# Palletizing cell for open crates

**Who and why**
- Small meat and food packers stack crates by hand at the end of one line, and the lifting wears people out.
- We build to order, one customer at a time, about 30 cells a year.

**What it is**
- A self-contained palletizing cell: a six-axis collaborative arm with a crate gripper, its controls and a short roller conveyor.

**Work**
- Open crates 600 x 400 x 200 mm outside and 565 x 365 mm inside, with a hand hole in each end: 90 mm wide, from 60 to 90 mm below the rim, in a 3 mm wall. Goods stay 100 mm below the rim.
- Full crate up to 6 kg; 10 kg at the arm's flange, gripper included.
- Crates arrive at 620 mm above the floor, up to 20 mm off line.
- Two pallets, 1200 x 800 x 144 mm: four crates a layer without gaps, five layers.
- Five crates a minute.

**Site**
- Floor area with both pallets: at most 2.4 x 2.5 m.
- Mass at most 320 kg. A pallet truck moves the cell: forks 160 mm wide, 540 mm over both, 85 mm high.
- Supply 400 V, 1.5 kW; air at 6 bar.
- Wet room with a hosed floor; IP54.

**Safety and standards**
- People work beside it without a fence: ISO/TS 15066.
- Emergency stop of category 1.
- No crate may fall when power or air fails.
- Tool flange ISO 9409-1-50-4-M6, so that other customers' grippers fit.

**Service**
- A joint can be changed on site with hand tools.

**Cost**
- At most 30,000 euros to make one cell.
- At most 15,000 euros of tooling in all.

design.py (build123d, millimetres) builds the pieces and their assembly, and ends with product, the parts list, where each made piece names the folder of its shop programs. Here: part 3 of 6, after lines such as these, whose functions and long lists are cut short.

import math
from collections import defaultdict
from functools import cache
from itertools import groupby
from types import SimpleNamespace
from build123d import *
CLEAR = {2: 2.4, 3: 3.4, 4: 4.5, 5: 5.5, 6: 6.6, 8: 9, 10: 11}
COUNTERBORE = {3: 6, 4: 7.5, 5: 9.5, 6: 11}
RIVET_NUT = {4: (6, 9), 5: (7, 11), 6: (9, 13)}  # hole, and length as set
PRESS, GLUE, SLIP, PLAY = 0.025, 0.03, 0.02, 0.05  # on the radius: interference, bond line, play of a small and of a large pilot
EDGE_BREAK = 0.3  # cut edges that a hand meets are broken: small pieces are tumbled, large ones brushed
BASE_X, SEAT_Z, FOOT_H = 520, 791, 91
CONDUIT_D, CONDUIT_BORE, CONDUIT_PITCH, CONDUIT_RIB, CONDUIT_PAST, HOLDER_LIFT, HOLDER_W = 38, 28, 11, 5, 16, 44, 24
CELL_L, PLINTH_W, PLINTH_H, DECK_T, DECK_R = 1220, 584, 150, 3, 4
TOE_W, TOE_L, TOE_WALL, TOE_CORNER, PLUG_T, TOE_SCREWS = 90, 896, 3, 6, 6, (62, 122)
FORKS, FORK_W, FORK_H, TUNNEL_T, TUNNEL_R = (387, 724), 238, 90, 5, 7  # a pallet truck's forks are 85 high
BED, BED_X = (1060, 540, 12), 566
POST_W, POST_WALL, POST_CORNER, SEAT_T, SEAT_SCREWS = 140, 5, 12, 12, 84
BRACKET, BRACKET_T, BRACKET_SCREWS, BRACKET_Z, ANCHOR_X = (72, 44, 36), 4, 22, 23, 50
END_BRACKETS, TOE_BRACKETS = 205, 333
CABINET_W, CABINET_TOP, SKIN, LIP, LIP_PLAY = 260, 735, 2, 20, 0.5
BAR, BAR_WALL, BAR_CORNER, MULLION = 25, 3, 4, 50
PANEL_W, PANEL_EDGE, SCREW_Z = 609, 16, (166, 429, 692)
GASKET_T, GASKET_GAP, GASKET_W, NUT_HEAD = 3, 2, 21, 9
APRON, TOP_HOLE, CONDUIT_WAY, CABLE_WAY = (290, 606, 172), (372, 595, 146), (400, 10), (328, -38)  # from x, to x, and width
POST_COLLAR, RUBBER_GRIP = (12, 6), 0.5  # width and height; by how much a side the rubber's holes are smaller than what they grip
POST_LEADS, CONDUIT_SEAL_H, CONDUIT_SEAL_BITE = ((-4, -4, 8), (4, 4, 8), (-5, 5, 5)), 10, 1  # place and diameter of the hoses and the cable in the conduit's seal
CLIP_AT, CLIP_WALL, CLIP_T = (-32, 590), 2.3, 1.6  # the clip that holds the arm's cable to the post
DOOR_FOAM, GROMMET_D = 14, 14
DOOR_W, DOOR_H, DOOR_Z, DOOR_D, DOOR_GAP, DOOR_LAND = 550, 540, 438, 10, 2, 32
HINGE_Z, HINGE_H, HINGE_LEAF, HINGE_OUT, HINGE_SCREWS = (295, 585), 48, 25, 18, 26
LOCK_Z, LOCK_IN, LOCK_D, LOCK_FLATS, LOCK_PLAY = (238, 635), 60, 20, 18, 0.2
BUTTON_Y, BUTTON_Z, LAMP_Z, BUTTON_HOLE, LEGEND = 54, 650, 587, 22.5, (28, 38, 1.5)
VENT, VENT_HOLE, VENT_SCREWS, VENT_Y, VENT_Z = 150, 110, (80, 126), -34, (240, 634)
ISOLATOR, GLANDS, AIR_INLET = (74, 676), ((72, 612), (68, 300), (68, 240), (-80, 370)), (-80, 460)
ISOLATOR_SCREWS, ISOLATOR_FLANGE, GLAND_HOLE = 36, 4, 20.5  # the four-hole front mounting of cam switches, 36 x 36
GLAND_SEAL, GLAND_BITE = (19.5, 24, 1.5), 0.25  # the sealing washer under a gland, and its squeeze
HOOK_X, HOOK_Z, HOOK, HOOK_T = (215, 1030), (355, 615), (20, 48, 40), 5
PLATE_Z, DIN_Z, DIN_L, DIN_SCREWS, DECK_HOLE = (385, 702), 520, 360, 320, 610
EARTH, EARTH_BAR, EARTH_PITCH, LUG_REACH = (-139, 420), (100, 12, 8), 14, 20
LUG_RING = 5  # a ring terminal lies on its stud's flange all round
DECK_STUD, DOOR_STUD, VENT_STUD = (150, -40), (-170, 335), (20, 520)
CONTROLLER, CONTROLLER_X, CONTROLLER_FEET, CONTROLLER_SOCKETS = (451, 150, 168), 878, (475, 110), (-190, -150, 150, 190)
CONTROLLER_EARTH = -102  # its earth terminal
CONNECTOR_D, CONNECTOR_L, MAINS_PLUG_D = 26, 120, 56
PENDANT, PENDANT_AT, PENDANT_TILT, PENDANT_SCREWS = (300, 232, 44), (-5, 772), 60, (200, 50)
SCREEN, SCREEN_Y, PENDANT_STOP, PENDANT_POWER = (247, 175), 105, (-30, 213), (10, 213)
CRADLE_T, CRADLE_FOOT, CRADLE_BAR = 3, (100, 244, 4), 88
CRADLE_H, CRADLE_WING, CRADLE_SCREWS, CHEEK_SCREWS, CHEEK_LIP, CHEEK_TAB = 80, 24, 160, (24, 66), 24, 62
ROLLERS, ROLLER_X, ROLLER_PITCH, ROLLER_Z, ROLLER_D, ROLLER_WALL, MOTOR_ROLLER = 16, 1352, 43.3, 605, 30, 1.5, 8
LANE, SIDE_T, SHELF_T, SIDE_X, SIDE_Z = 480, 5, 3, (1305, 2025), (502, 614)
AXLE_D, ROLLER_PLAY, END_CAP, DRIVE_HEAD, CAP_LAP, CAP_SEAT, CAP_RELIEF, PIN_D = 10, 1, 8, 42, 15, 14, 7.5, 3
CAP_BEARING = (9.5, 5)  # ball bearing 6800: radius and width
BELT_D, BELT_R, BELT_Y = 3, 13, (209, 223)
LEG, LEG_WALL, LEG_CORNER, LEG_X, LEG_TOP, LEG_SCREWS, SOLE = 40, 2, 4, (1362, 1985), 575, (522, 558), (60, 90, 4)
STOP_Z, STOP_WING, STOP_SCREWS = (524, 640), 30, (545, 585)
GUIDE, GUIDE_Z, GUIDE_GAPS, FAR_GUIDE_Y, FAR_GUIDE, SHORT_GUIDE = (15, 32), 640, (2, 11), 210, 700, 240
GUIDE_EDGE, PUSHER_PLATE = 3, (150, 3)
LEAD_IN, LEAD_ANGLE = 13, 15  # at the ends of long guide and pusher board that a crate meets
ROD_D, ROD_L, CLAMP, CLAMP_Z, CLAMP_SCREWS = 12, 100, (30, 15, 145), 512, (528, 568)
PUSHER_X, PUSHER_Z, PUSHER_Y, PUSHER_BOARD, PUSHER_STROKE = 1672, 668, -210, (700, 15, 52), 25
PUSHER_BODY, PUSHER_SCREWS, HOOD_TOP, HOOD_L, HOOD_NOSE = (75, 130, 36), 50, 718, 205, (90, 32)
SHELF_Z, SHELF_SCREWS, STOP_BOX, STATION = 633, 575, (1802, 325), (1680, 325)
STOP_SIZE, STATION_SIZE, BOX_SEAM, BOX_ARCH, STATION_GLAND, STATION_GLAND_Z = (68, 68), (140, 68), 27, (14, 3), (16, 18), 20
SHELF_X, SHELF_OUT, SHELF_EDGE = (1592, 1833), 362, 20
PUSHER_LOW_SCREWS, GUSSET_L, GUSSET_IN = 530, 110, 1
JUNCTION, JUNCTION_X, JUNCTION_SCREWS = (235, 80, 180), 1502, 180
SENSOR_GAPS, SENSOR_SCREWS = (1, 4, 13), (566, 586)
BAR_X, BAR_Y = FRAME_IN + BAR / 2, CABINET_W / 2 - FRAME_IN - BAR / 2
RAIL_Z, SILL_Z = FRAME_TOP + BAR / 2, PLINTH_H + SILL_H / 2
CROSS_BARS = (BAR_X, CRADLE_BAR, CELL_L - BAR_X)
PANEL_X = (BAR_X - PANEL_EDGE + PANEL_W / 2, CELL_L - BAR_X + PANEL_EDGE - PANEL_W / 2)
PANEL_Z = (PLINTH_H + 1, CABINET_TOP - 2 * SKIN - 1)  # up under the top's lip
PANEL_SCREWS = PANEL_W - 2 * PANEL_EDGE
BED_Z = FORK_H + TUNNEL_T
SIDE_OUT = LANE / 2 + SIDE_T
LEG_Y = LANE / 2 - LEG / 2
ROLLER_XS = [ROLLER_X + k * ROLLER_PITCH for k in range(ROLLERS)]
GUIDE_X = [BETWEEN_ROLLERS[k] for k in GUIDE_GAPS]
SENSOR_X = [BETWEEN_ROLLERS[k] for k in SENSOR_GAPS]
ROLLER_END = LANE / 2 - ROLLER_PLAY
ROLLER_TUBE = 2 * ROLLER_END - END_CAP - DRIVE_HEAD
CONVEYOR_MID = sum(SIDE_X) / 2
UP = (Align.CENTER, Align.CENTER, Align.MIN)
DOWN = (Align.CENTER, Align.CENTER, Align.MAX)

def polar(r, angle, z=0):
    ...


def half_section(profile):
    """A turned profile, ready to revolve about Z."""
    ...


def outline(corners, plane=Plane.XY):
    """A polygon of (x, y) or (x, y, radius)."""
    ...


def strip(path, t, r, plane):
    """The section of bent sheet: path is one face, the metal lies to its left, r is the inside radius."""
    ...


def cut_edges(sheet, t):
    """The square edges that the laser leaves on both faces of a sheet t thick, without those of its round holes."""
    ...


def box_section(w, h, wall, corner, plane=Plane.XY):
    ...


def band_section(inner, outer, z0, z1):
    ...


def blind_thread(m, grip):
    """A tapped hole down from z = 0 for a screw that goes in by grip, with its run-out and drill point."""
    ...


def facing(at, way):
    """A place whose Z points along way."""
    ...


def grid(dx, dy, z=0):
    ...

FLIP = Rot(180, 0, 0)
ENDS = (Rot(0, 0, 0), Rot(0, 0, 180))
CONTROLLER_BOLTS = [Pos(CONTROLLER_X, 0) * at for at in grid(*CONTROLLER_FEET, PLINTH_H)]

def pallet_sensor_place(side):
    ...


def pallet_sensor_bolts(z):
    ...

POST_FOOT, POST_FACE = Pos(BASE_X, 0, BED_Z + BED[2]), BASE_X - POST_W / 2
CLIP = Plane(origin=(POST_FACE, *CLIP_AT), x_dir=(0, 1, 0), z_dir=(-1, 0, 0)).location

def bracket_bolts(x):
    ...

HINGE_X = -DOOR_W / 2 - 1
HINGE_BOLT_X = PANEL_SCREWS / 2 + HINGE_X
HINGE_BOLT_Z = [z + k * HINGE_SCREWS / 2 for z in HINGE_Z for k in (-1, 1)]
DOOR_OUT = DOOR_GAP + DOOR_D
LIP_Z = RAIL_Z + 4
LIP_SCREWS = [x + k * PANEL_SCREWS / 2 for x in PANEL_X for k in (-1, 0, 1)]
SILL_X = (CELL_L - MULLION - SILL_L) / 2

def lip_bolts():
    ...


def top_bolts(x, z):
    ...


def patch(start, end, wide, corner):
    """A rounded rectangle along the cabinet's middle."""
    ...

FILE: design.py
def make_top_apron():
    """Black rubber, bonded on the top, so that water runs off it. It grips post and conduit, and is the seal under the cable's gland."""
    with BuildPart() as apron:
        with BuildSketch():
            add(patch(*APRON, 8))
            with Locations((BASE_X, 0)):
                RectangleRounded(POST_W - 2 * RUBBER_GRIP, POST_W - 2 * RUBBER_GRIP, POST_CORNER - RUBBER_GRIP, mode=Mode.SUBTRACT)
            for way, d in ((CONDUIT_WAY, CONDUIT_D - 2 * RUBBER_GRIP), (CABLE_WAY, GLAND_SEAL[0])):
                with Locations(way):
                    Circle(d / 2, mode=Mode.SUBTRACT)
        extrude(amount=SKIN)
    return apron.part


def make_post_collar():
    """Stretched over the post, and bonded to it and to the apron with sealant."""
    wide, high = POST_COLLAR
    with BuildPart() as collar:
        extrude(box_section(POST_W + 2 * wide, POST_W + 2 * wide, wide + RUBBER_GRIP, POST_CORNER + wide), high)
    return collar.part


def make_conduit_seal():
    with BuildPart() as seal:
        with BuildSketch():
            Circle(CONDUIT_BORE / 2 + CONDUIT_SEAL_BITE)
            for x, y, d in POST_LEADS:
                with Locations((x, y)):
                    Circle(d / 2, mode=Mode.SUBTRACT)
        extrude(amount=CONDUIT_SEAL_H)
    return seal.part


def gasket(outer, windows, bolts):
    """Foam under the face z = 0, squeezed against the frame. outer, windows: from x, to x, from y, to y."""
    with BuildPart() as foam:
        with BuildSketch():
            for (x0, x1, y0, y1), mode in ((outer, Mode.ADD), *((window, Mode.SUBTRACT) for window in windows)):
                with Locations(((x0 + x1) / 2, (y0 + y1) / 2)):
                    RectangleRounded(x1 - x0, y1 - y0, 3, mode=mode)
            with Locations(*bolts):
                Circle(NUT_HEAD / 2 + 0.25, mode=Mode.SUBTRACT)
        extrude(amount=-GASKET_T)
    return foam.part


def wall_gasket(span, bolts):
    """On two uprights that stand span apart, their sill and their rail."""
    outer, inner, half = (span + GASKET_W) / 2, (span - GASKET_W) / 2, GASKET_W / 2
    return gasket((-outer, outer, PANEL_Z[0], RAIL_Z + half), [(-inner, inner, PANEL_Z[0] + GASKET_W, RAIL_Z - half)], bolts)


def make_panel_gasket():
    return wall_gasket(PANEL_SCREWS, skin_bolts() + lap_bolts() + hinge_bolts())


def make_end_gasket():
    return wall_gasket(2 * BAR_Y, end_bolts())


def make_top_gasket():
    half = GASKET_W / 2
    windows = [(a + half, b - half, half - BAR_Y, BAR_Y - half) for a, b in zip(CROSS_BARS, CROSS_BARS[1:])]
    return gasket((BAR_X - half, CELL_L - BAR_X + half, -BAR_Y - half, BAR_Y + half), windows, [at for x in CROSS_BARS for at in top_bolts(x, 0)])


def panel_bolts(z=0, heights=PANEL_Z):
    return [Pos(k * PANEL_SCREWS / 2, y, z) for k in (-1, 1) for y in SCREW_Z if y > heights[0]]


def skin_bolts(z=0):
    return panel_bolts(z) + [Pos(0, SILL_Z, z)]


def lap_bolts():
    """Where the screws of the top's lip pass a panel."""
    return [Pos(x - PANEL_X[0], LIP_Z) for x in LIP_SCREWS if x < CELL_L / 2]


def hinge_bolts():
    return [Pos(-PANEL_SCREWS / 2, y) for y in HINGE_BOLT_Z]


def panel_sketch(width, heights, bolts):
    with BuildSketch() as sketch:
        with Locations((0, sum(heights) / 2)):
            RectangleRounded(width, heights[1] - heights[0], 1)
        with Locations(*bolts):
            Circle(CLEAR[4] / 2, mode=Mode.SUBTRACT)
    return sketch.sketch


def make_back_panel(brushed=True):
    with BuildPart() as panel:
        extrude(panel_sketch(PANEL_W, PANEL_Z, skin_bolts() + lap_bolts()), SKIN)
        if brushed:
            chamfer(cut_edges(panel, SKIN), EDGE_BREAK)
    return panel.part


def make_door_frame(brushed=True):
    with BuildPart() as frame:
        with BuildSketch():
            add(panel_sketch(PANEL_W, PANEL_Z, skin_bolts() + lap_bolts() + hinge_bolts()))
            with Locations((0, DOOR_Z)):
                RectangleRounded(DOOR_W - 2 * DOOR_LAND, DOOR_H - 2 * DOOR_LAND, 10, mode=Mode.SUBTRACT)
        extrude(amount=SKIN)
        if brushed:
            chamfer(cut_edges(frame, SKIN), EDGE_BREAK)
    return frame.part


def lock_section(play=0):
    """Two flats keep a lock's body from turning in the door."""
    with BuildSketch() as sketch:
        Circle(LOCK_D / 2 + play)
        Rectangle(LOCK_FLATS + play, 2 * LOCK_D, mode=Mode.INTERSECT)
    return sketch.sketch


def make_door():
    """Its origin is on the frame's face."""
    bend = 2 * SKIN
    with BuildPart() as door:
        for plane, half, other in ((Plane.XZ.offset(-DOOR_Z), DOOR_W / 2, DOOR_H / 2), (Plane.YZ.shift_origin((0, DOOR_Z, 0)), DOOR_H / 2, DOOR_W / 2)):
            extrude(strip([(half, DOOR_GAP), (half, DOOR_OUT), (-half, DOOR_OUT), (-half, DOOR_GAP)], SKIN, SKIN, plane), other - bend, both=True)
        with BuildSketch(Plane.XY.offset(DOOR_OUT)):
            with Locations(*[(DOOR_W / 2 - LOCK_IN, y) for y in LOCK_Z]):
                add(lock_section(LOCK_PLAY))
        extrude(amount=-SKIN, mode=Mode.SUBTRACT)
        with Locations(*[(HINGE_X + HINGE_BOLT_X, y, DOOR_OUT) for y in HINGE_BOLT_Z]):
            Hole(CLEAR[4] / 2, SKIN)
    return door.part


def make_door_gasket():
    with BuildPart() as gasket:
        with BuildSketch():
            RectangleRounded(DOOR_W - 40, DOOR_H - 40, 15)
            RectangleRounded(DOOR_W - 70, DOOR_H - 70, 8, mode=Mode.SUBTRACT)
        extrude(amount=-DOOR_FOAM)  # squeezed against the frame
    return gasket.part


def make_hinge_leaf(fixed):
    """The pin runs along y through the origin; the leaves lie face to face when the door is wide open."""
    way, foot = (-1, HINGE_OUT) if fixed else (1, HINGE_OUT - DOOR_OUT)
    middle = HINGE_H / 3
    with BuildPart() as leaf:
        with Locations((way * (HINGE_LEAF + 1) / 2, 0, 0)):
            Box(HINGE_LEAF - 1, HINGE_H, foot, align=DOWN)
        fillet(leaf.edges().filter_by(Axis.Z).group_by(Axis.X)[0 if fixed else -1], 5)
        with Locations(Rot(90, 0, 0)):
            Cylinder(5.3, HINGE_H, mode=Mode.SUBTRACT)
            for z, length in ((-middle, middle - 0.2), (middle, middle - 0.2)) if fixed else ((0, middle),):
                with Locations((0, 0, z)):
                    Cylinder(5, length)
                with Locations((way * 4, -2, z)):
                    Box(6, 4, length)
            Cylinder(2.5 if fixed else 2.55, HINGE_H - 1, mode=Mode.ADD if fixed else Mode.SUBTRACT)
        with Locations(*[(way * HINGE_BOLT_X, k * HINGE_SCREWS / 2, 0) for k in (-1, 1)]):
            CounterBoreHole(CLEAR[4] / 2, 4.2, 2.5)
    return leaf.part


def make_lock_body():
    with BuildPart() as body:
        revolve(half_section([(6, 7), (11, 7), (14, 3), (14, 0), (LOCK_D / 2, 0), (LOCK_D / 2, -13.8, 0.6), (5, -13.8), (5, 0), (6, 0)]), Axis.Z)
        with Locations(*[(k * (LOCK_FLATS + LOCK_D) / 2, 0, 0) for k in (-1, 1)]):
            Box(LOCK_D, LOCK_D, LOCK_D, align=DOWN, mode=Mode.SUBTRACT)
    return body.part


def make_lock_spindle():
    with BuildPart() as spindle:
        revolve(half_section([(0, 6), (5.9, 6), (5.9, 0), (4.95, 0), (4.95, -DOOR_OUT - SKIN), (0, -DOOR_OUT - SKIN)]), Axis.Z)
        with Locations((0, 0, -DOOR_OUT - SKIN)):
            Box(6.9, 6.9, 2.8, align=DOWN)
        with Locations((0, 0, -DOOR_OUT - SKIN - 2.8)):
            Cylinder(2.5, 10, align=UP, mode=Mode.SUBTRACT)
        with Locations((0, 0, 6)):
            Box(2, 9, 5, mode=Mode.SUBTRACT)
    return spindle.part


def make_lock_tongue():
    with BuildPart() as tongue:
        with BuildSketch():
            SlotCenterPoint((8, 0), (0, 0), 16)
            Rectangle(7, 7, mode=Mode.SUBTRACT)
        extrude(amount=-3)
        for z, long, wide in ((0, 18, 8), (-6, 32, 34)):  # ramps draw the door onto its gasket
            with BuildSketch(Plane.XY.offset(z)):
                with Locations((18 + long / 2, 0)):
                    RectangleRounded(long, wide, 3)
        loft()
    return tongue.part


def end_bolts(z=0):
    return [Pos(k * BAR_Y, y, z) for k in (-1, 1) for y in SCREW_Z]


def end_sketch():
    with BuildSketch() as sketch:
        with Locations((0, sum(PANEL_Z) / 2)):
            RectangleRounded(CABINET_W - 2 * SKIN - 0.6, PANEL_Z[1] - PANEL_Z[0], 3)
        with Locations(*end_bolts()):
            Circle(CLEAR[4] / 2, mode=Mode.SUBTRACT)
    return sketch.sketch


def isolator_bolts(z=0):
    """They pass the switch's flange and the panel into the handle's plate, and take the handle's torque."""
    return grid(ISOLATOR_SCREWS, ISOLATOR_SCREWS, z)


def make_lamp_panel(brushed=True):
    with BuildPart() as panel:
        extrude(end_sketch(), SKIN)
        with Locations(*[(k * BUTTON_Y, y, SKIN) for k in (-1, 1) for y in (BUTTON_Z, LAMP_Z)]):
            Hole(BUTTON_HOLE / 2, SKIN)
        if brushed:
            chamfer(cut_edges(panel, SKIN), EDGE_BREAK)
    return panel.part


def make_vent_panel(brushed=True):
    with BuildPart() as panel:
        with BuildSketch():
            add(end_sketch())
            with Locations(*[(VENT_Y, y) for y in VENT_Z]):
                RectangleRounded(VENT_HOLE, VENT_HOLE, 3, mode=Mode.SUBTRACT)
                with Locations(*grid(*VENT_SCREWS)):
                    Circle(CLEAR[4] / 2, mode=Mode.SUBTRACT)
            with Locations(ISOLATOR):
                Circle(BUTTON_HOLE / 2, mode=Mode.SUBTRACT)
                with Locations(*isolator_bolts()):
                    Circle(CLEAR[4] / 2, mode=Mode.SUBTRACT)
            with Locations(*GLANDS, AIR_INLET):
                Circle(GLAND_HOLE / 2, mode=Mode.SUBTRACT)
        extrude(amount=SKIN)
        if brushed:
            chamfer(cut_edges(panel, SKIN), EDGE_BREAK)
    return panel.part


def make_filter_vent():
    with BuildPart() as vent:
        with BuildSketch():
            RectangleRounded(VENT, VENT, 5)
        extrude(amount=12)
        chamfer(vent.faces().sort_by(Axis.Z)[-1].edges(), 2)
        with Locations(*[(0, y, 12) for y in range(-55, 46, 10)]):  # louvres
            Box(VENT - 24, 5, 8, mode=Mode.SUBTRACT)
        with Locations((0, 60, 12)):  # the grille's grip
            Box(30, 5, 8, mode=Mode.SUBTRACT)
        Box(VENT_HOLE - 3, VENT_HOLE - 3, 25, align=DOWN)
        with Locations(*grid(*VENT_SCREWS)):
            Cylinder(2, 7.5, align=UP, mode=Mode.SUBTRACT)
    return vent.part


def make_panel_device(crown):
    """A button or lamp for a 22 mm hole."""
    with BuildPart() as device:
        revolve(half_section([(0, -40), (9, -40), (9, -16), (11, -16, 0.8), (11, 0), *crown]), Axis.Z)
    return device.part


def make_push_button():
    return make_panel_device([(14.5, 0), (14.5, 11, 1), (11.5, 11), (11.5, 14, 1.5), (0, 14)])


def make_legend_plate():
    wide, high, thick = LEGEND
    with BuildPart() as plate:
        with BuildSketch():
            Circle(wide / 2)
            with Locations((0, high / 2)):
                Rectangle(wide, high)
            fillet(vertices().group_by(Axis.Y)[-1], 2)
            Circle(BUTTON_HOLE / 2, mode=Mode.SUBTRACT)
        extrude(amount=thick)
    return plate.part


def make_signal_lamp():
    return make_panel_device([(25, 0), (25, 24), (22, 33), (14, 39), (0, 41)])


def make_isolator_plate():
    with BuildPart() as plate:
        with BuildSketch():
            RectangleRounded(62, 62, 6)
        extrude(amount=10)
        revolve(half_section([(0, -14), (11, -14, 0.8), (11, 0), (29, 10), (28, 20), (0, 20)]), Axis.Z)
        with Locations(*isolator_bolts()):
            Cylinder(2, 8, align=UP, mode=Mode.SUBTRACT)
    return plate.part


def make_isolator_knob():
    with BuildPart() as knob:
        revolve(half_section([(0, 20), (26, 20), (25, 28, 2), (0, 28)]), Axis.Z)
        with BuildSketch(Plane.XY.offset(28)):
            SlotOverall(50, 13, rotation=90)
        extrude(amount=16)
    return knob.part


def make_isolator_switch():
    with BuildPart() as switch:
        Box(44, 48, 55, align=DOWN)
        Hole(11.1, 14.5)
        with Locations(*isolator_bolts()):
            Hole(CLEAR[4] / 2)
        with Locations(*grid(ISOLATOR_SCREWS + 10, ISOLATOR_SCREWS + 10, -ISOLATOR_FLANGE)):  # ways for the driver
            Box(19, 19, 55, align=DOWN, mode=Mode.SUBTRACT)
    return switch.part


def make_cable_gland(d, twin=False):
    """Drawn shut on its cable, or on two hoses."""
    with BuildPart() as gland:
        revolve(half_section([(6.3, -10), (10, -10, 0.6), (10, 0), (11, 0), (11, 6), (12, 6), (12, 21), (9, 27), (0, 27), (0, 10), (6.3, 10)]), Axis.Z)
        with Locations(*[(k * (d / 2 + 0.1), 0, 27) for k in ((-1, 1) if twin else (0,))]):
            Hole(d / 2, 18)
        with BuildSketch():
            RegularPolygon(12, 6, major_radius=False)
            Circle(9, mode=Mode.SUBTRACT)
        extrude(amount=4)
    return gland.part

def make_gland_seal():
    inner, outer, thick = GLAND_SEAL
    with BuildPart() as seal:
        Cylinder(outer / 2, thick, align=UP)
        Hole(inner / 2)
    return seal.part


def make_air_inlet():
    with BuildPart() as inlet:
        revolve(half_section([(2.5, -22), (7, -22), (7, -10), (10, -10, 0.6), (10, 0), (6, 0), (6, 16), (4.5, 17), (4.5, 20), (6, 21), (5, 28), (2.5, 28)]), Axis.Z)
        with BuildSketch():
            RegularPolygon(12, 6, major_radius=False)
            Circle(5, mode=Mode.SUBTRACT)
        extrude(amount=6)
    return inlet.part


def make_inline_plug(d, length):
    """A plug on the end of a cable, which enters at z = 0. It lies on two flats."""
    r = d / 2
    with BuildPart() as plug:
        revolve(half_section([(0, 0), (0.5 * r, 0), (0.7 * r, 0.15 * length), (0.85 * r, 0.15 * length), (0.85 * r, length, 1), (0, length)]), Axis.Z)
        for z in (0.25 * length, 0.7 * length):
            with BuildSketch(Plane.XY.offset(z)):
                RegularPolygon(r, 8, major_radius=False, rotation=22.5)
            extrude(amount=0.15 * length)
    return plug.part


def make_cable_hook():
    wide, out, high = HOOK
    with BuildPart() as hook:
        extrude(strip([(30, 0), (0, 0), (0, out), (high, out)][::-1], HOOK_T, HOOK_T, Plane.YZ), wide / 2, both=True)
    return hook.part


def din_bolts(z):
    return [Pos(k * DIN_SCREWS / 2, DIN_Z, z) for k in (-1, 1)]


def earth_bolts(z):
    return [Pos(EARTH[0] + k * 3 * EARTH_PITCH, EARTH[1], z) for k in (-1, 1)]


def make_mounting_plate():
    with BuildPart() as plate:
        extrude(panel_sketch(PANEL_W - 13, PLATE_Z, panel_bolts(heights=PLATE_Z)), SKIN)
        with Locations(*din_bolts(SKIN), *earth_bolts(SKIN)):
            Hole(CLEAR[4] / 2)
    return plate.part


def make_earth_bar():
    with BuildPart() as bar:
        with Locations(EARTH):
            Box(*EARTH_BAR, align=UP)
            with Locations(*[(k * EARTH_PITCH, 0, EARTH_BAR[2]) for k in range(-2, 3)]):  # clamping screws
                Cylinder(3, 3, align=UP)
        with Locations(*earth_bolts(EARTH_BAR[2])):
            Hole(CLEAR[4] / 2)
    return bar.part


def make_earth_stud():
    with BuildPart() as stud:
        revolve(half_section([(0, 0), (LUG_RING, 0), (LUG_RING, 1), (2.5, 1), (2.5, 10, 0.5), (0, 10)]), Axis.Z)
    return stud.part


def make_earth_lug():
    """Its barrel points along x."""
    with BuildPart() as lug:
        with BuildSketch():
            Circle(LUG_RING)
            with Locations((6, 0)):
                Rectangle(12, 4)
            Circle(2.65, mode=Mode.SUBTRACT)
        extrude(amount=0.8)
        with Locations(facing((LUG_REACH, 0, 2.5), (1, 0, 0))):
            Cylinder(2.8, 10, align=DOWN)
    return lug.part


def make_din_rail():
    """EN 60715, 35 x 7.5."""
    with BuildPart() as rail:
        extrude(outline([(-13.5, 0), (13.5, 0), (13.5, 6.5), (17.5, 6.5), (17.5, 7.5), (12.5, 7.5), (12.5, 1), (-12.5, 1), (-12.5, 7.5), (-17.5, 7.5), (-17.5, 6.5), (-13.5, 6.5)], Plane.YZ), DIN_L / 2, both=True)
        with Locations(*[(k * DIN_SCREWS / 2, 0, 1) for k in (-1, 1)]):
            Hole(CLEAR[4] / 2)
    return rail.part


def make_din_device(wide, high, deep, ways):
    """Its foot clips round the rail's edges; terminals run along top and bottom."""
    with BuildPart() as device:
        extrude(outline([(-high / 2, 3), (high / 2, 3), (high / 2, 0.7 * deep), (22.5, 0.7 * deep), (22.5, deep), (-22.5, deep), (-22.5, 0.7 * deep), (-high / 2, 0.7 * deep)], Plane.YZ), wide / 2, both=True)
        extrude(outline([(-16, 0), (16, 0), (16, 6.5), (17.5, 6.5), (17.5, 7.5), (-17.5, 7.5), (-17.5, 6.5), (-16, 6.5)], Plane.YZ), wide, both=True, mode=Mode.SUBTRACT)
        with Locations((0, 0, 0.7 * deep)):
            with GridLocations(wide / ways, high / 2 + 22.5, ways, 2):
                Hole(2, 5)
    return device.part


def make_controller():
    with BuildPart() as box:
        Box(*CONTROLLER, align=UP)
        chamfer(box.faces().sort_by(Axis.Z)[-1].edges(), 3)
        Box(CONTROLLER_FEET[0] + 22, CONTROLLER[1], 2, align=UP)
        with Locations(*grid(*CONTROLLER_FEET, 2)):
            Hole(CLEAR[5] / 2, 2)
        with Locations(*[(x, -CONTROLLER[1] / 2, 110) for x in range(-180, 61, 30)]):  # terminal blocks
            Box(22, 24, 50)
        with Locations(*[(x, 0, CONTROLLER[2]) for x in CONTROLLER_SOCKETS]):  # sockets: arm, pendant, signals, mains
            Cylinder(12, 14, align=UP)
        with Locations((CONTROLLER_EARTH, 0, CONTROLLER[2])):
            Cylinder(4, 10, align=UP)
    return box.part


# The pendant's own frame: x across, y up its slope, z out of the screen.
PENDANT_PLANE = Plane(origin=(PENDANT_AT[0], 0, PENDANT_AT[1]), x_dir=(0, -1, 0), z_dir=(-polar(1, PENDANT_TILT).Y, 0, polar(1, PENDANT_TILT).X))
CHEEK_X = PENDANT[0] / 2 + 1
CRADLE_Z = -PENDANT[2] - CRADLE_T
CRADLE_TOE = CABINET_TOP + CRADLE_FOOT[2] + CRADLE_T
PENDANT_BOLTS = [Pos(k * PENDANT_SCREWS[0] / 2, PENDANT_SCREWS[1], CRADLE_Z) * FLIP for k in (-1, 1)]


def cheek_bolts(out):
    return [facing((k * (CHEEK_X + out), y, CRADLE_Z - 13), (k, 0, 0)) for k in (-1, 1) for y in CHEEK_SCREWS]


def make_cradle(brushed=True):
    slope = polar(1, PENDANT_TILT)
    heel = Vector((CABINET_TOP + CRADLE_FOOT[2] - PENDANT_AT[1] - CRADLE_Z * slope.X) / slope.Y, CRADLE_Z)
    toe = heel + Vector(-slope.X, slope.Y) * 26
    wing = CRADLE_Z - CRADLE_WING
    with BuildPart() as cradle:
        extrude(strip([(toe.X, toe.Y), (heel.X, heel.Y), (CRADLE_H, CRADLE_Z)], CRADLE_T, CRADLE_T, Plane.YZ), CHEEK_X - 2 * CRADLE_T, both=True)
        extrude(strip([(CHEEK_X, wing), (CHEEK_X, -PENDANT[2]), (-CHEEK_X, -PENDANT[2]), (-CHEEK_X, wing)], CRADLE_T, CRADLE_T, Plane.XZ.offset(-CRADLE_H)), CRADLE_H - 10, dir=(0, -1, 0))
        with Locations(*PENDANT_BOLTS, *[PENDANT_PLANE.location.inverse() * at for at in top_bolts(BAR_X, CRADLE_TOE)], *cheek_bolts(0)):
            Hole(CLEAR[4] / 2, CRADLE_T)
        if brushed:  # the upper rim, the wings and the toe
            chamfer([edge for edge in cut_edges(cradle, CRADLE_T) if edge.center().Y > CRADLE_H / 2 or edge.length > CHEEK_X], EDGE_BREAK)
    return cradle.part


def make_cradle_foot():
    """Welded under the cradle, it takes a blow on the stop button to the two cross bars that it is screwed to."""
    long, wide, thick = CRADLE_FOOT
    with BuildPart() as foot:
        with BuildSketch():
            with Locations((long / 2, 0)):
                RectangleRounded(long, wide, 10)
            with Locations(*top_bolts(BAR_X, 0), *top_bolts(CRADLE_BAR, 0)):
                Circle(CLEAR[4] / 2, mode=Mode.SUBTRACT)
        extrude(amount=thick)
    return foot.part


def make_right_cheek():
    top, out = PENDANT[1], CHEEK_X + SKIN
    with BuildPart() as cheek:
        extrude(outline([(-8, -SKIN), (-40, -14, 4), (-52, -28, 4), (4, -70, 6), (80, -70, 20), (top, -46), (top, -SKIN)], Plane.YZ.offset(CHEEK_X)), SKIN, dir=(1, 0, 0))
        extrude(strip([(out, -10), (out, SKIN), (out - CHEEK_LIP, SKIN)], SKIN, SKIN, Plane.XZ.offset(-top)), top + 8, dir=(0, -1, 0))
        extrude(strip([(out, top - 10), (out, top + 2 * SKIN), (out - CHEEK_TAB, top + 2 * SKIN)], SKIN, SKIN, Plane.XY.offset(-SKIN)), 44, dir=(0, 0, -1))
        with Locations(*cheek_bolts(SKIN)):
            Hole(CLEAR[4] / 2, SKIN)
    return cheek.part


def make_left_cheek():
    with BuildPart() as cheek:
        add(mirror(make_right_cheek(), Plane.YZ, mode=Mode.PRIVATE))
    return cheek.part


def make_pendant():
    wide, high, deep = PENDANT
    with BuildPart() as pendant:
        with Locations((0, high / 2, 0)):
            Box(wide, high, deep, align=DOWN)
        fillet(pendant.edges(), 6)
        with Locations((0, SCREEN_Y, 0)):
            Box(SCREEN[0] + 3, SCREEN[1] + 3, 2, align=DOWN, mode=Mode.SUBTRACT)
        extrude(outline([(-95, 215, 12), (95, 215, 12), (45, 95, 12), (-45, 95, 12)], Plane.XY.offset(-deep)), 14, dir=(0, 0, -1))  # the grip on its back
        with Locations(PENDANT_POWER):
            Cylinder(7, 2, align=UP)
        with Locations(facing((0, 0, -15), (0, -1, 0))):  # cable sleeve
            Cylinder(6, 8, align=UP)
        with Locations(*PENDANT_BOLTS):
            Cylinder(2, CRADLE_T + 9, align=DOWN, mode=Mode.SUBTRACT)
    return pendant.part


def make_pendant_screen():
    with BuildPart() as screen:
        with Locations((0, SCREEN_Y, -2)):
            Box(*SCREEN, 1.5, align=UP)
    return screen.part


def make_stop_collar():
    with BuildPart() as collar:
        revolve(half_section([(0, 0), (18, 0), (18, 3, 1), (11, 3), (11, 10), (0, 10)]), Axis.Z)
    return collar.part


def make_stop_head():
    with BuildPart() as head:
        revolve(half_section([(0, 10), (15, 10, 1), (16, 28, 3), (0, 29)]), Axis.Z)
    return head.part


# ======== Conveyor
def make_leg():
    with BuildPart() as leg:
        extrude(box_section(LEG, LEG, LEG_WALL, LEG_CORNER, Plane.XY.offset(SOLE[2])), LEG_TOP - SOLE[2])
        with Locations(*[facing((0, -LEG / 2, z), (0, -1, 0)) for z in LEG_SCREWS]):
            Hole(RIVET_NUT[5][0] / 2, LEG_WALL)
    return leg.part


def make_long_rail(drilled=False):
    with BuildPart() as rail:
        extrude(box_section(LEG, LEG, LEG_WALL, LEG_CORNER, Plane.YZ), (LEG_X[1] - LEG_X[0] - LEG) / 2, both=True)
        for side, d in ((-1, CLEAR[5]), (1, 10)) if drilled else ():  # the screws' heads pass the inner wall
            with Locations(*[facing((JUNCTION_X - sum(LEG_X) / 2 + k * JUNCTION_SCREWS / 2, side * LEG / 2, 0), (0, side, 0)) for k in (-1, 1)]):
                CounterSinkHole(d / 2, d / 2 + EDGE_BREAK, LEG_WALL, 90)
    return rail.part


def make_box_rail():
    return make_long_rail(drilled=True)


def make_cross_rail():
    with BuildPart() as rail:
        extrude(box_section(LEG, LEG, LEG_WALL, LEG_CORNER, Plane.XZ), LEG_Y - LEG / 2, both=True)
    return rail.part


def make_sole():
    with BuildPart() as sole:
        with BuildSketch():
            with Locations((0, SOLE[0] / 2 - SOLE[1] / 2)):
                RectangleRounded(*SOLE[:2], 6)
            with Locations((0, 5 - ANCHOR_X)):
                Circle(CLEAR[10] / 2, mode=Mode.SUBTRACT)
        extrude(amount=SOLE[2])
    return sole.part


STOP_BOLTS = [(SIDE_X[0] + STOP_WING / 2 + 2, z) for z in STOP_SCREWS]
LEG_BOLTS = [(x, z) for x in LEG_X for z in LEG_SCREWS]
CLAMP_BOLTS = [(x, z) for x in GUIDE_X for z in CLAMP_SCREWS]
PUSHER_BOLTS = [(PUSHER_X + k * PUSHER_SCREWS / 2, z) for k in (-1, 1) for z in (PUSHER_LOW_SCREWS, SHELF_SCREWS)]
SHELF_BOLTS = [(SHELF_X[0] + 25, SHELF_SCREWS), (SHELF_X[1] - 25, SHELF_SCREWS)]
SENSOR_BOLTS = [(x, z) for x in SENSOR_X for z in SENSOR_SCREWS]


def on_side(side, points, out=0):
    """Places on the outer face of a side plate."""
    return [facing((x, side * (SIDE_OUT + out), z), (0, side, 0)) for x, z in points]


def make_conveyor_side(tapped, brushed):
    with BuildPart() as side:
        with BuildSketch():
            with Locations((CONVEYOR_MID, sum(SIDE_Z) / 2)):
                RectangleRounded(SIDE_X[1] - SIDE_X[0], SIDE_Z[1] - SIDE_Z[0], 5)
            with Locations(*[(x, ROLLER_Z) for x in ROLLER_XS]):
                Circle(CLEAR[6] / 2, mode=Mode.SUBTRACT)
            with Locations(*STOP_BOLTS, *LEG_BOLTS):
                Circle(CLEAR[5] / 2, mode=Mode.SUBTRACT)
            with Locations(*CLAMP_BOLTS, *tapped):
                Circle(2.5, mode=Mode.SUBTRACT)
        extrude(amount=SIDE_T)
        if brushed:
            chamfer(cut_edges(side, SIDE_T), EDGE_BREAK)
    return side.part


def make_near_side(brushed=True):
    return make_conveyor_side(PUSHER_BOLTS, brushed)


def make_far_side(brushed=True):
    return make_conveyor_side(SHELF_BOLTS + SENSOR_BOLTS, brushed)


def make_end_stop():
    x, half = SIDE_X[0], LANE / 2
    with BuildPart() as stop:
        extrude(strip([(x + STOP_WING, half), (x, half), (x, -half), (x + STOP_WING, -half)], SHELF_T, 4, Plane.XY.offset(STOP_Z[0])), STOP_Z[1] - STOP_Z[0], dir=(0, 0, 1))
        with Locations(*on_side(-1, STOP_BOLTS, -SIDE_T), *on_side(1, STOP_BOLTS, -SIDE_T)):
            Hole(CLEAR[5] / 2, SHELF_T)
    return stop.part


# Rollers run along their own z
HEAD_PIN = facing((ROLLER_D / 2, 0, -CAP_LAP / 2), (1, 0, 0))


def make_roller_tube():
    with BuildPart() as tube:
        revolve(band_section(ROLLER_D / 2 - ROLLER_WALL, ROLLER_D / 2, 0, ROLLER_TUBE), Axis.Z)
        with Locations(Pos(0, 0, ROLLER_TUBE), FLIP):  # reamed seats
            Hole(CAP_SEAT, CAP_LAP + 1)
        with Locations(Pos(0, 0, ROLLER_TUBE) * HEAD_PIN):
            Hole(PIN_D / 2, ROLLER_D / 2)
    return tube.part


def belt_grooves():
    return [y - ROLLER_END + DRIVE_HEAD for y in BELT_Y]


def roller_end_profile(length, grooves=()):
    seat, lap, r = CAP_BEARING[0] - PRESS, CAP_SEAT + 0.04, ROLLER_D / 2
    cuts = [p for z in grooves for p in ((r, z - 2), (BELT_R - BELT_D / 2, z - 2), (BELT_R - BELT_D / 2, z + 2), (r, z + 2))]
    bore = [(seat, length, 0.4), (seat, length - CAP_BEARING[1]), (CAP_RELIEF, length - CAP_BEARING[1]), (CAP_RELIEF, -CAP_LAP)]
    return [(lap, -CAP_LAP, 0.8), (lap, 0), (r, 0), *cuts, (r, length - 4), (seat + 2, length), *bore]


def make_roller_cap():
    with BuildPart() as cap:
        revolve(half_section(roller_end_profile(END_CAP)), Axis.Z)
    return cap.part


def make_drive_head():
    with BuildPart() as head:
        revolve(half_section(roller_end_profile(DRIVE_HEAD, belt_grooves())), Axis.Z)
        with Locations(HEAD_PIN):
            Hole(PIN_D / 2, ROLLER_D / 2)
    return head.part


def make_axle():
    """Ground bar, j6 in its bearings."""
    with BuildPart() as axle:
        Cylinder(AXLE_D / 2, LANE)
        with Locations(Pos(0, 0, LANE / 2), FLIP * Pos(0, 0, LANE / 2)):
            add(blind_thread(6, 7), mode=Mode.SUBTRACT)
    return axle.part


def make_motor_roller():
    head = [(p[0], p[1] + ROLLER_END - DRIVE_HEAD, *p[2:]) for p in roller_end_profile(DRIVE_HEAD, belt_grooves())[3:-4]]
    with BuildPart() as roller:
        revolve(half_section([(ROLLER_D / 2, 10 - ROLLER_END, 1), *head, (AXLE_D / 2 + 0.1, ROLLER_END), (AXLE_D / 2 + 0.1, 61), (13, 61), (13, -161), (AXLE_D / 2 + 0.1, -161), (AXLE_D / 2 + 0.1, 10 - ROLLER_END)]), Axis.Z)
    return roller.part


def make_motor_roller_axle():
    """With the motor and its gear inside the tube, and the collar that the lead leaves."""
    end = LANE / 2
    with BuildPart() as axle:
        revolve(half_section([(0, -end), (10, -end), (10, 10 - end), (AXLE_D / 2, 10 - end), (AXLE_D / 2, -160), (12.5, -160), (12.5, 60), (AXLE_D / 2, 60), (AXLE_D / 2, end), (0, end)]), Axis.Z)
        with Locations(Pos(0, 0, end), FLIP * Pos(0, 0, end)):
            Hole(3, 12)
    return axle.part


def make_round_belt():
    """Its cord is cut 8 % shorter than it is drawn."""
    with BuildPart() as belt:
        with BuildLine() as loop:
            Line((0, -BELT_R), (ROLLER_PITCH, -BELT_R))
            CenterArc((ROLLER_PITCH, 0), BELT_R, -90, 180)
            Line((ROLLER_PITCH, BELT_R), (0, BELT_R))
            CenterArc((0, 0), BELT_R, 90, 180)
        with BuildSketch(Plane.YZ):
            with Locations((-BELT_R, 0)):
                Circle(BELT_D / 2)
        sweep(path=loop.wire())
    return belt.part


def make_guide(length, rods, high=GUIDE[1], thick=GUIDE[0]):
    """Its back is z = 0."""
    with BuildPart() as guide:
        with BuildSketch(Plane.YZ):
            with Locations((0, thick / 2)):
                RectangleRounded(high, thick, GUIDE_EDGE)
        extrude(amount=length / 2, both=True)
        with Locations(*[(x, 0, thick) for x in rods]):
            CounterBoreHole(CLEAR[6] / 2, COUNTERBORE[6] / 2, 7)
    return guide.part


def lead_in(length, thick):
    """The wedge that comes off the running face z = thick at the end toward +x."""
    return [(length / 2 - LEAD_IN / math.tan(math.radians(LEAD_ANGLE)), thick), (length / 2, thick - LEAD_IN), (length / 2, thick)]


def make_long_guide():
    with BuildPart() as guide:
        add(make_guide(FAR_GUIDE, [x - CONVEYOR_MID for x in GUIDE_X]))
        extrude(outline(lead_in(FAR_GUIDE, GUIDE[0]), Plane.XZ), GUIDE[1], both=True, mode=Mode.SUBTRACT)
    return guide.part


def make_short_guide():
    return make_guide(SHORT_GUIDE, [0])


def make_guide_rod():
    with BuildPart() as rod:
        Cylinder(ROD_D / 2, ROD_L, align=DOWN)
        add(blind_thread(6, 12), mode=Mode.SUBTRACT)
    return rod.part


def make_rod_clamp():
    wide, thick, high = CLAMP
    with BuildPart() as clamp:
        with Locations((0, CLAMP_Z + high / 2, 0)):
            Box(wide, high, thick, align=UP)
        with Locations((0, GUIDE_Z, thick)):
            Hole(ROD_D / 2 + 0.1)
        with Locations(*[(0, z, thick) for z in CLAMP_SCREWS]):
            Hole(CLEAR[5] / 2)
        with Locations(facing((0, CLAMP_Z + high, thick / 2), (0, 1, 0))):
            Hole(3, CLAMP_Z + high - GUIDE_Z)
    return clamp.part


def shelf_section(side, low, top, out):
    path = [(side * SIDE_OUT, low), (side * SIDE_OUT, top), (side * out, top)]
    return path if side < 0 else path[::-1]


PUSHER_SEAT = PUSHER_Z - PUSHER_BODY[2] / 2
PUSHER_FRONT = -SIDE_OUT - 8
PUSHER_FEET = [Pos(PUSHER_X, PUSHER_FRONT - y, PUSHER_SEAT) * FLIP for y in (35, 100)]
BOX_FEET = [Pos(x + k * spread, y, SHELF_Z) * FLIP for (x, y), spread in ((STOP_BOX, 18), (STATION, 50)) for k in (-1, 1)]


def make_shelf(side, x0, x1, top, out, bolts, feet):
    with BuildPart() as shelf:
        extrude(strip(shelf_section(side, bolts[0][1] - SHELF_EDGE, top, out), SHELF_T, 4, Plane.YZ.offset(x0)), x1 - x0, dir=(1, 0, 0))
        with Locations(*on_side(side, bolts, SHELF_T)):
            Hole(CLEAR[5] / 2, SHELF_T)
        with Locations(*on_side(side, [(x, ROLLER_Z) for x in ROLLER_XS if x0 < x < x1], SHELF_T)):  # room for the axles' screws
            Hole(6, SHELF_T)
        with Locations(*[at * Pos(0, 0, SHELF_T) for at in feet]):
            Hole(CLEAR[4] / 2, SHELF_T)
    return shelf.part


def make_pusher_shelf():
    return make_shelf(-1, PUSHER_X - PUSHER_BODY[0] / 2, PUSHER_X + PUSHER_BODY[0] / 2, PUSHER_SEAT, PUSHER_BODY[1] - PUSHER_FRONT + 5, PUSHER_BOLTS, PUSHER_FEET)


def make_gusset():
    """Its corner clears the shelf's bend."""
    wall, top, low = -SIDE_OUT - SHELF_T, PUSHER_SEAT - SHELF_T, PUSHER_LOW_SCREWS - SHELF_EDGE / 2
    with BuildPart() as gusset:
        extrude(outline([(wall, low), (wall, top - 6), (wall - 6, top), (wall - GUSSET_L, top), (wall - GUSSET_L, top - 8), (wall - 8, low)]), SHELF_T, dir=(0, 0, 1))
    return gusset.part


def make_button_shelf():
    return make_shelf(1, *SHELF_X, SHELF_Z, SHELF_OUT, SHELF_BOLTS, BOX_FEET)


def hood_bolts(out):
    return [facing((PUSHER_X + k * (PUSHER_BODY[0] / 2 + out), PUSHER_FRONT - y, PUSHER_Z), (k, 0, 0)) for k in (-1, 1) for y in (20, 115)]


PUSHER_RODS = [facing((PUSHER_X + x, PUSHER_FRONT, PUSHER_Z), (0, 1, 0)) for x in (-22, 0, 22)]
PUSHER_PORTS = [Plane(origin=(PUSHER_X + x, PUSHER_FRONT - PUSHER_BODY[1], PUSHER_Z), x_dir=(0, 0, -1), z_dir=(0, -1, 0)).location for x in (-8, 8)]
RAM_FACE = PUSHER_Y - PUSHER_BOARD[1] - PUSHER_PLATE[1]
BOARD_BOLTS = [facing((PUSHER_X + k * PUSHER_SCREWS / 2, RAM_FACE, PUSHER_Z), (0, 1, 0)) for k in (-1, 1)]


def make_pusher_cylinder():
    with BuildPart() as body:
        with Locations((PUSHER_X, PUSHER_FRONT - PUSHER_BODY[1] / 2, PUSHER_Z)):
            Box(*PUSHER_BODY)
        with Locations(*PUSHER_RODS):
            Hole(5.05, 80)
        with Locations(*hood_bolts(0), *PUSHER_FEET):
            Hole(2, 9)
        with Locations(*PUSHER_PORTS):
            Hole(2.5, 5)
    return body.part


def make_pusher_ram():
    with BuildPart() as ram:
        with Locations((PUSHER_X, RAM_FACE - 7, PUSHER_Z)):
            Box(PUSHER_BODY[0] - 2, 14, PUSHER_BODY[2] - 4)
        with Locations(*[at * Pos(0, 0, -80) for at in PUSHER_RODS]):
            Cylinder(5, 80 + RAM_FACE - 14 - PUSHER_FRONT, align=UP)
        with Locations(*BOARD_BOLTS):
            Hole(3, 13)
    return ram.part


def make_pusher_plate():
    with BuildPart() as plate:
        with BuildSketch():
            RectangleRounded(PUSHER_PLATE[0], PUSHER_BOARD[2], 3)
            with GridLocations(PUSHER_SCREWS, 0, 2, 1):
                Circle(CLEAR[6] / 2, mode=Mode.SUBTRACT)
        extrude(amount=PUSHER_PLATE[1])
    return plate.part


def make_pusher_board():
    long, thick, high = PUSHER_BOARD
    with BuildPart() as board:
        add(make_guide(long, [PUSHER_X - CONVEYOR_MID + k * PUSHER_SCREWS / 2 for k in (-1, 1)], high, thick))
        extrude(outline(lead_in(long, thick), Plane.XZ), high, both=True, mode=Mode.SUBTRACT)
    return board.part


def make_hood():
    half, low, knee = PUSHER_BODY[0] / 2 + SKIN, PUSHER_SEAT + 4, PUSHER_FRONT - HOOD_L
    nose = Vector(knee - 2, HOOD_TOP) + polar(HOOD_NOSE[0], 180 + HOOD_NOSE[1])
    with BuildPart() as hood:
        extrude(strip([(PUSHER_X + half, low), (PUSHER_X + half, HOOD_TOP), (PUSHER_X - half, HOOD_TOP), (PUSHER_X - half, low)], SKIN, SKIN, Plane.XZ.offset(-PUSHER_FRONT)), HOOD_L, dir=(0, -1, 0))
        extrude(strip([(PUSHER_FRONT, HOOD_TOP), (knee - 2, HOOD_TOP), (nose.X, nose.Y)], SKIN, SKIN, Plane.YZ.offset(PUSHER_X)), half - 2 * SKIN, both=True)
        for k in (-1, 1):  # the sides run on under the nose
            extrude(outline([(knee, low), (knee, HOOD_TOP - 8), (nose.X + 4, nose.Y - 4, 2), (nose.X + 4, low, 2)], Plane.YZ.offset(PUSHER_X + k * half)), SKIN, dir=(-k, 0, 0))
        with Locations(*hood_bolts(SKIN)):
            Hole(CLEAR[4] / 2, SKIN)
    return hood.part


def make_box_base(long, wide, high, spread, m=4):
    with BuildPart() as base:
        with BuildSketch():
            RectangleRounded(long, wide, 6)
        extrude(amount=high)
        with Locations((-spread, 0, 0), (spread, 0, 0)):
            Cylinder(m / 2, 12, align=UP, mode=Mode.SUBTRACT)
    return base.part


def make_box_lid(long, wide, high):
    with BuildPart() as lid:
        with BuildSketch():
            RectangleRounded(long, wide, 6)
        extrude(amount=high)
        fillet(lid.faces().sort_by(Axis.Z)[-1].edges(), 4)
        with Locations(*grid(long - 18, wide - 18, high)):  # the lid's sunk screws
            Hole(3, 4)
    return lid.part


def box_arches(size, sides, z):
    """Where a box's base rises into the wall of its lid. sides: the ways that these walls face, in degrees."""
    rise, deep = BOX_ARCH
    with BuildPart() as arches:
        for angle in sides:
            out, along = size[::-1] if angle % 180 else size
            with BuildSketch(Plane(Rot(0, 0, angle) * Plane.YZ.offset(out / 2).location)):
                with BuildLine():
                    arc = ThreePointArc((8 - along / 2, z), (0, z + rise), (along / 2 - 8, z))
                    Line(arc @ 1, arc @ 0)
                make_face()
            extrude(amount=-deep)
    return arches.part


def make_stop_box():
    with BuildPart() as box:
        add(make_box_base(*STOP_SIZE, BOX_SEAM, 18))
        add(box_arches(STOP_SIZE, (90,), BOX_SEAM))
    return box.part


def make_stop_box_lid():
    with BuildPart() as lid:
        add(make_box_lid(*STOP_SIZE, 33))
        add(box_arches(STOP_SIZE, (90,), 0), mode=Mode.SUBTRACT)
    return lid.part


def make_button_station():
    with BuildPart() as box:
        add(make_box_base(*STATION_SIZE, BOX_SEAM, 50))
        add(box_arches(STATION_SIZE, (180, 270), BOX_SEAM))
        with Locations(facing((-STATION_SIZE[0] / 2, 0, STATION_GLAND_Z), (-1, 0, 0))):
            Cylinder(STATION_GLAND[0] / 2, STATION_GLAND[1], align=UP)
    return box.part


def make_button_station_lid():
    high, buttons = 30, (0, 32)
    with BuildPart() as lid:
        add(make_box_lid(*STATION_SIZE, high))
        add(box_arches(STATION_SIZE, (180, 270), 0), mode=Mode.SUBTRACT)
        with Locations(*[(x, 0, high) for x in buttons]):
            Cylinder(14.5, 8, align=UP)
            Cylinder(11, 11, align=UP)
            Box(LEGEND[0], 27, LEGEND[2], align=(Align.CENTER, Align.MAX, Align.MIN))  # the buttons' blank legend frames
    return lid.part


def make_crate_sensor():
    with BuildPart() as sensor:
        with Locations((0, 612, 0)):
            Box(14, 112, 4, align=UP)
        with Locations((0, 668, 2)):
            Box(14, 22, 30)
        with Locations(*[(0, z, 4) for z in SENSOR_SCREWS]):
            Hole(CLEAR[5] / 2)
    return sensor.part


# ======== Where each copy goes, what joins it, and in which order
PLACES, BODIES = defaultdict(list), defaultdict(list)
JOINS, JOINTS, LOOPS, COUPLES, DRIVES, CABLES, ORDER, MOUNTED = [], [], [], [], [], [], [], []
SCREWS, LOOSE_SCREWS = {}, []
SCREW_KINDS = {"ISO4762": "Cap screw", "ISO7380": "Button screw", "ISO4017": "Hexagon screw", "ISO4026": "Set screw"}
HERE = Location()


def fit(piece, body, *places):
    """Adds copies of a piece to a body and gives their names."""
    names = [f"{piece}-{len(PLACES[piece]) + k + 1}" for k in range(len(places))]
    PLACES[piece] += places
    BODIES[body] += names
    return names


def xyz(v):
    return [round(c, 4) for c in v]


def point(at, x=0, y=0, z=0):
    return xyz((at * Pos(x, y, z)).position)


def way(at, x=0, y=0, z=1):
    return [round(c, 6) for c in (at * Pos(x, y, z)).position - at.position]


def put(names, at=HERE, along=(0, 0, 1), travel=60, **more):
    return {"put": list(names), "from": way(at, *along), "travel": travel, **more}


def group(name, steps):
    ORDER.append({"group": name, "steps": steps})
    return ["@" + name]


def join(kind, first, *others):
    JOINS.extend([a, b, kind] for a in first for b in sum(others, []))


def fasten(piece, body, places, travel, then=None):
    """Fasteners seated at places; one step for each way that they come from, and then a second move if they need one."""
    ways = defaultdict(list)
    for name, at in zip(fit(piece, body, *places), places):
        ways[tuple(round(c, 5) + 0 for c in way(at))].append(name)
    if then:
        return [{"put": names, "path": [[c * (travel + 8) for c in side], then]} for side, names in ways.items()]
    return [{"put": names, "from": list(side), "travel": travel} for side, names in ways.items()]


def screw(standard, m, length, body, places, then=None, sunk=0, finish="stainless steel"):
    piece = f"{SCREW_KINDS[standard]} M{m}x{length}"
    SCREWS[piece] = {"bought": f"{standard} M{m}x{length}", "finish": finish}
    return fasten(piece, body, places, length + sunk + 2, then)


def bolt(m, length, body, places, grip):
    """Button screws through grip, with lock nuts behind."""
    return screw("ISO7380", m, length, body, places) + fasten(f"Lock nut M{m}", body, [at * Pos(0, 0, -grip) * FLIP for at in places], 10)


def rivet_nuts(m, wall, places, kind="Rivet nut"):
    for step in fasten(f"{kind} M{m}", "cell", places, 15):
        join("crimp", wall, step["put"])
        ORDER.append(step)


def earth_stud(sheet, body, at):
    stud = fit("Earth stud", body, at)
    join("weld", stud, sheet)
    return [put(names, at, travel=15) for names in (stud, fit("Earth lug", body, at * Pos(0, 0, 1)), fit("Lock nut M5", body, at * Pos(0, 0, 1.8)))]


def hinge(name, on, moves, at, axis=(0, 0, 1), **more):
    JOINTS.append({"name": name, "type": "hinge", "on": on, "moves": moves, "at": point(at), "axis": way(at, *axis), **more})


def slide(name, on, moves, at, axis, stroke, **more):
    JOINTS.append({"name": name, "type": "slide", "on": on, "moves": moves, "at": point(at), "axis": way(at, *axis), "range": [0, stroke], **more})


def lay_out_plinth():
    tunnels = fit("Fork tunnel", "cell", *[Pos(x, 0, 0) for x in FORKS])
    bed = fit("Bed plate", "cell", Pos(BED_X, 0, BED_Z))
    post = fit("Post", "cell", POST_FOOT)
    deck = fit("Deck", "cell", HERE)
    end = fit("Plinth end", "cell", Plane.YZ.location)
    toe_at = Pos(CELL_L - TOE_W / 2, 0, PLINTH_H / 2)
    toe = fit("Toe beam", "cell", toe_at)
    toe_ends = [toe_at * turn * Plane.XZ.offset(TOE_L / 2).location for turn in ENDS]
    plugs = fit("Toe plug", "cell", *toe_ends)
    steps = [put(tunnels), put(bed), put(post), put(deck, travel=800), put(end, along=(-1, 0, 0)), put(toe, along=(1, 0, 0))]
    steps += [put([plug], at) for plug, at in zip(plugs, toe_ends)]
    join("weld", bed, tunnels, post)
    join("weld", deck, tunnels, post, end, toe)
    join("weld", toe, plugs)

    hinge_post = fit("Hinge post", "cell", Pos(BAR_X, -BAR_Y))
    corners = fit("Corner post", "cell", Pos(BAR_X, BAR_Y), *[Pos(CELL_L - BAR_X, y) * ENDS[1] for y in (-BAR_Y, BAR_Y)])
    mullions = fit("Mullion", "cell", *[Pos(CELL_L / 2, y) for y in (-BAR_Y, BAR_Y)])
    rails = fit("Top rail", "cell", *[Pos(CELL_L / 2, 0, RAIL_Z) * turn * Pos(0, -BAR_Y) for turn in ENDS])
    bars = fit("Cross bar", "cell", *[Pos(x, 0, RAIL_Z) for x in CROSS_BARS])
    sills = fit("Long sill", "cell", *[Pos(CELL_L / 2, 0, SILL_Z) * turn * Pos(SILL_X - CELL_L / 2, -BAR_Y) for turn in (HERE, FLIP, FLIP * ENDS[1], ENDS[1])])
    sills += fit("End sill", "cell", *[Pos(x, 0, SILL_Z) for x in (BAR_X, CELL_L - BAR_X)])
    steps += [put(hinge_post + corners + mullions), put(sills[:4], travel=600), put(sills[4:], travel=600), put(rails), put(bars)]
    join("weld", deck, sills[:5])
    join("weld", toe, sills[2:4], sills[5:])
    for upright, ends in zip(hinge_post + corners + mullions, ((0, 4), (1, 4), (2, 5), (3, 5), (0, 2), (1, 3))):
        join("weld", [upright], [sills[k] for k in ends])
    join("weld", deck, hinge_post, corners[:1], mullions)
    join("weld", toe, corners[1:])
    join("weld", rails[:1], hinge_post, corners[1:2], mullions[:1], bars)
    join("weld", rails[1:], corners[::2], mullions[1:], bars)
    plug = fit("Post plug", "cell", Pos(BASE_X, 0, SEAT_Z - SEAT_T))
    join("weld", plug, post)
    ORDER.extend(steps + [put(plug)])

    outer = [at * hole for at in FRONTS for hole in hinge_bolts()] + [at * hole for at in FRONTS + BACKS for hole in skin_bolts()]
    outer += [at * hole for at in (LAMP_END, VENT_END) for hole in end_bolts()]
    inner = [at * hole for at in PLATES for hole in panel_bolts(heights=PLATE_Z)]
    tubes = [(x, y) for x in (BAR_X, CELL_L - BAR_X, CELL_L / 2) for y in (-BAR_Y, BAR_Y)] + [(x, y) for x in PANEL_X for y in (-BAR_Y, BAR_Y)]
    for tube, spot in zip(hinge_post + corners + mullions + sills, tubes):
        for places, kind in ((outer, "Spacer nut"), (inner, "Rivet nut")):
            rivet_nuts(4, [tube], [at for at in places if math.dist(spot, point(at)[:2]) < BAR], kind)
    for rail, side in zip(rails, (-1, 1)):
        rivet_nuts(4, [rail], [at * Pos(0, 0, -2 * SKIN) for at in lip_bolts() if at.position.Y * side > 0], "Spacer nut")
    for bar, x in zip(bars, CROSS_BARS):
        rivet_nuts(4, [bar], top_bolts(x, CABINET_TOP - SKIN), "Spacer nut")
    rivet_nuts(5, deck, CONTROLLER_BOLTS + pallet_sensor_bolts(0))
    ORDER.extend(earth_stud(deck, "cell", DECK_EARTH))
    ORDER.extend([put(fit("Cable clip", "cell", CLIP), CLIP), *screw("ISO7380", 5, 8, "cell", [CLIP * Pos(0, 0, CLIP_T)])])
    grommet = fit("Grommet", "cell", Pos(DECK_HOLE, 0, PLINTH_H))
    join("snap", grommet, deck)
    ORDER.append(put(grommet))
    for at in toe_ends:
        ORDER.append(put(fit("Toe cap", "cell", at), at))
        ORDER.extend(screw("ISO7380", 5, 8, "cell", [at * hole for hole in grid(*TOE_SCREWS, SKIN)]))
    brackets = [Pos(0, k * END_BRACKETS) * ENDS[1] for k in (-1, 1)] + [Pos(CELL_L, k * TOE_BRACKETS) for k in (-1, 1)]
    for at, wall in zip(brackets, end * 2 + toe * 2):
        rivet_nuts(6, [wall], [at * hole for hole in bracket_bolts(0)])
        ORDER.append(put(fit("Floor bracket", "cell", at), at, (1, 0, 0)))
    ORDER.extend(screw("ISO4017", 6, 16, "cell", [at * hole for at in brackets for hole in bracket_bolts(BRACKET_T)]))
    anchor(*[at * Pos(ANCHOR_X, 0, BRACKET_T) for at in brackets])
    for side in (-1, 1):
        ORDER.append(put(fit("Pallet sensor", "cell", pallet_sensor_place(side)), pallet_sensor_place(side)))
    ORDER.extend(screw("ISO7380", 5, 12, "cell", pallet_sensor_bolts(3)))


def anchor(*places):
    anchors = fit("Floor anchor", "cell", *places)
    MOUNTED.extend(anchors)
    ORDER.append(put(anchors))


FRONTS = [Plane.XZ.offset(CABINET_W / 2 - SKIN).location * Pos(x, 0) for x in PANEL_X]
BACKS = [Pos(x, 0) * ENDS[1] * Plane.XZ.offset(CABINET_W / 2 - SKIN).location for x in PANEL_X]
PLATES = [Plane.XZ.offset(BAR / 2 - BAR_Y).location * Pos(x, 0) for x in PANEL_X]
LAMP_END = Pos(SKIN, 0) * ENDS[1] * Plane.YZ.location
VENT_END = Plane.YZ.offset(CELL_L - SKIN).location
MAINS_PLUG = Plane(origin=(450, 225, PLINTH_H + MAINS_PLUG_D / 2), x_dir=(0, 0, 1), z_dir=(1, 0, 0)).location
ARM_CONNECTOR = Plane(origin=(320, 135, CABINET_TOP + CONNECTOR_D / 2), x_dir=(0, 0, 1), z_dir=polar(1, 235)).location
DECK_EARTH = Pos(*DECK_STUD, PLINTH_H) * Rot(0, 0, 90)
VENT_EARTH = VENT_END * Pos(*VENT_STUD) * FLIP * Rot(0, 0, 90)
DOOR_EARTH = Pos(*DOOR_STUD, DOOR_OUT) * FLIP * ENDS[1]  # from a door frame's inner face
GLAND_KINDS = ("Conveyor gland", "Mains gland", "Pendant gland", "Hose gland")
# piece, plate, place along the rail, width, height, depth, terminals in a row
DIN_DEVICES = (("Valve island", 0, -105, 80, 90, 60, 4), ("Air service unit", 0, -20, 45, 120, 75, 1), ("Breaker", 1, 119, 72, 85, 72, 4), ("Power supply", 1, 60, 40, 125, 110, 3),
               ("Safety relay", 1, 15, 22.5, 100, 112, 3), ("Contactor", 1, -30, 45, 78, 85, 4), ("Terminal row", 1, -103, 94, 84, 62, 18))


def with_gasket(sheet, kind, at):
    """The foam that is stuck on a skin's inner face."""
    foam = fit(kind, "cell", at)
    join("glue", sheet, foam)
    return put(foam, at, (0, 0, -1))
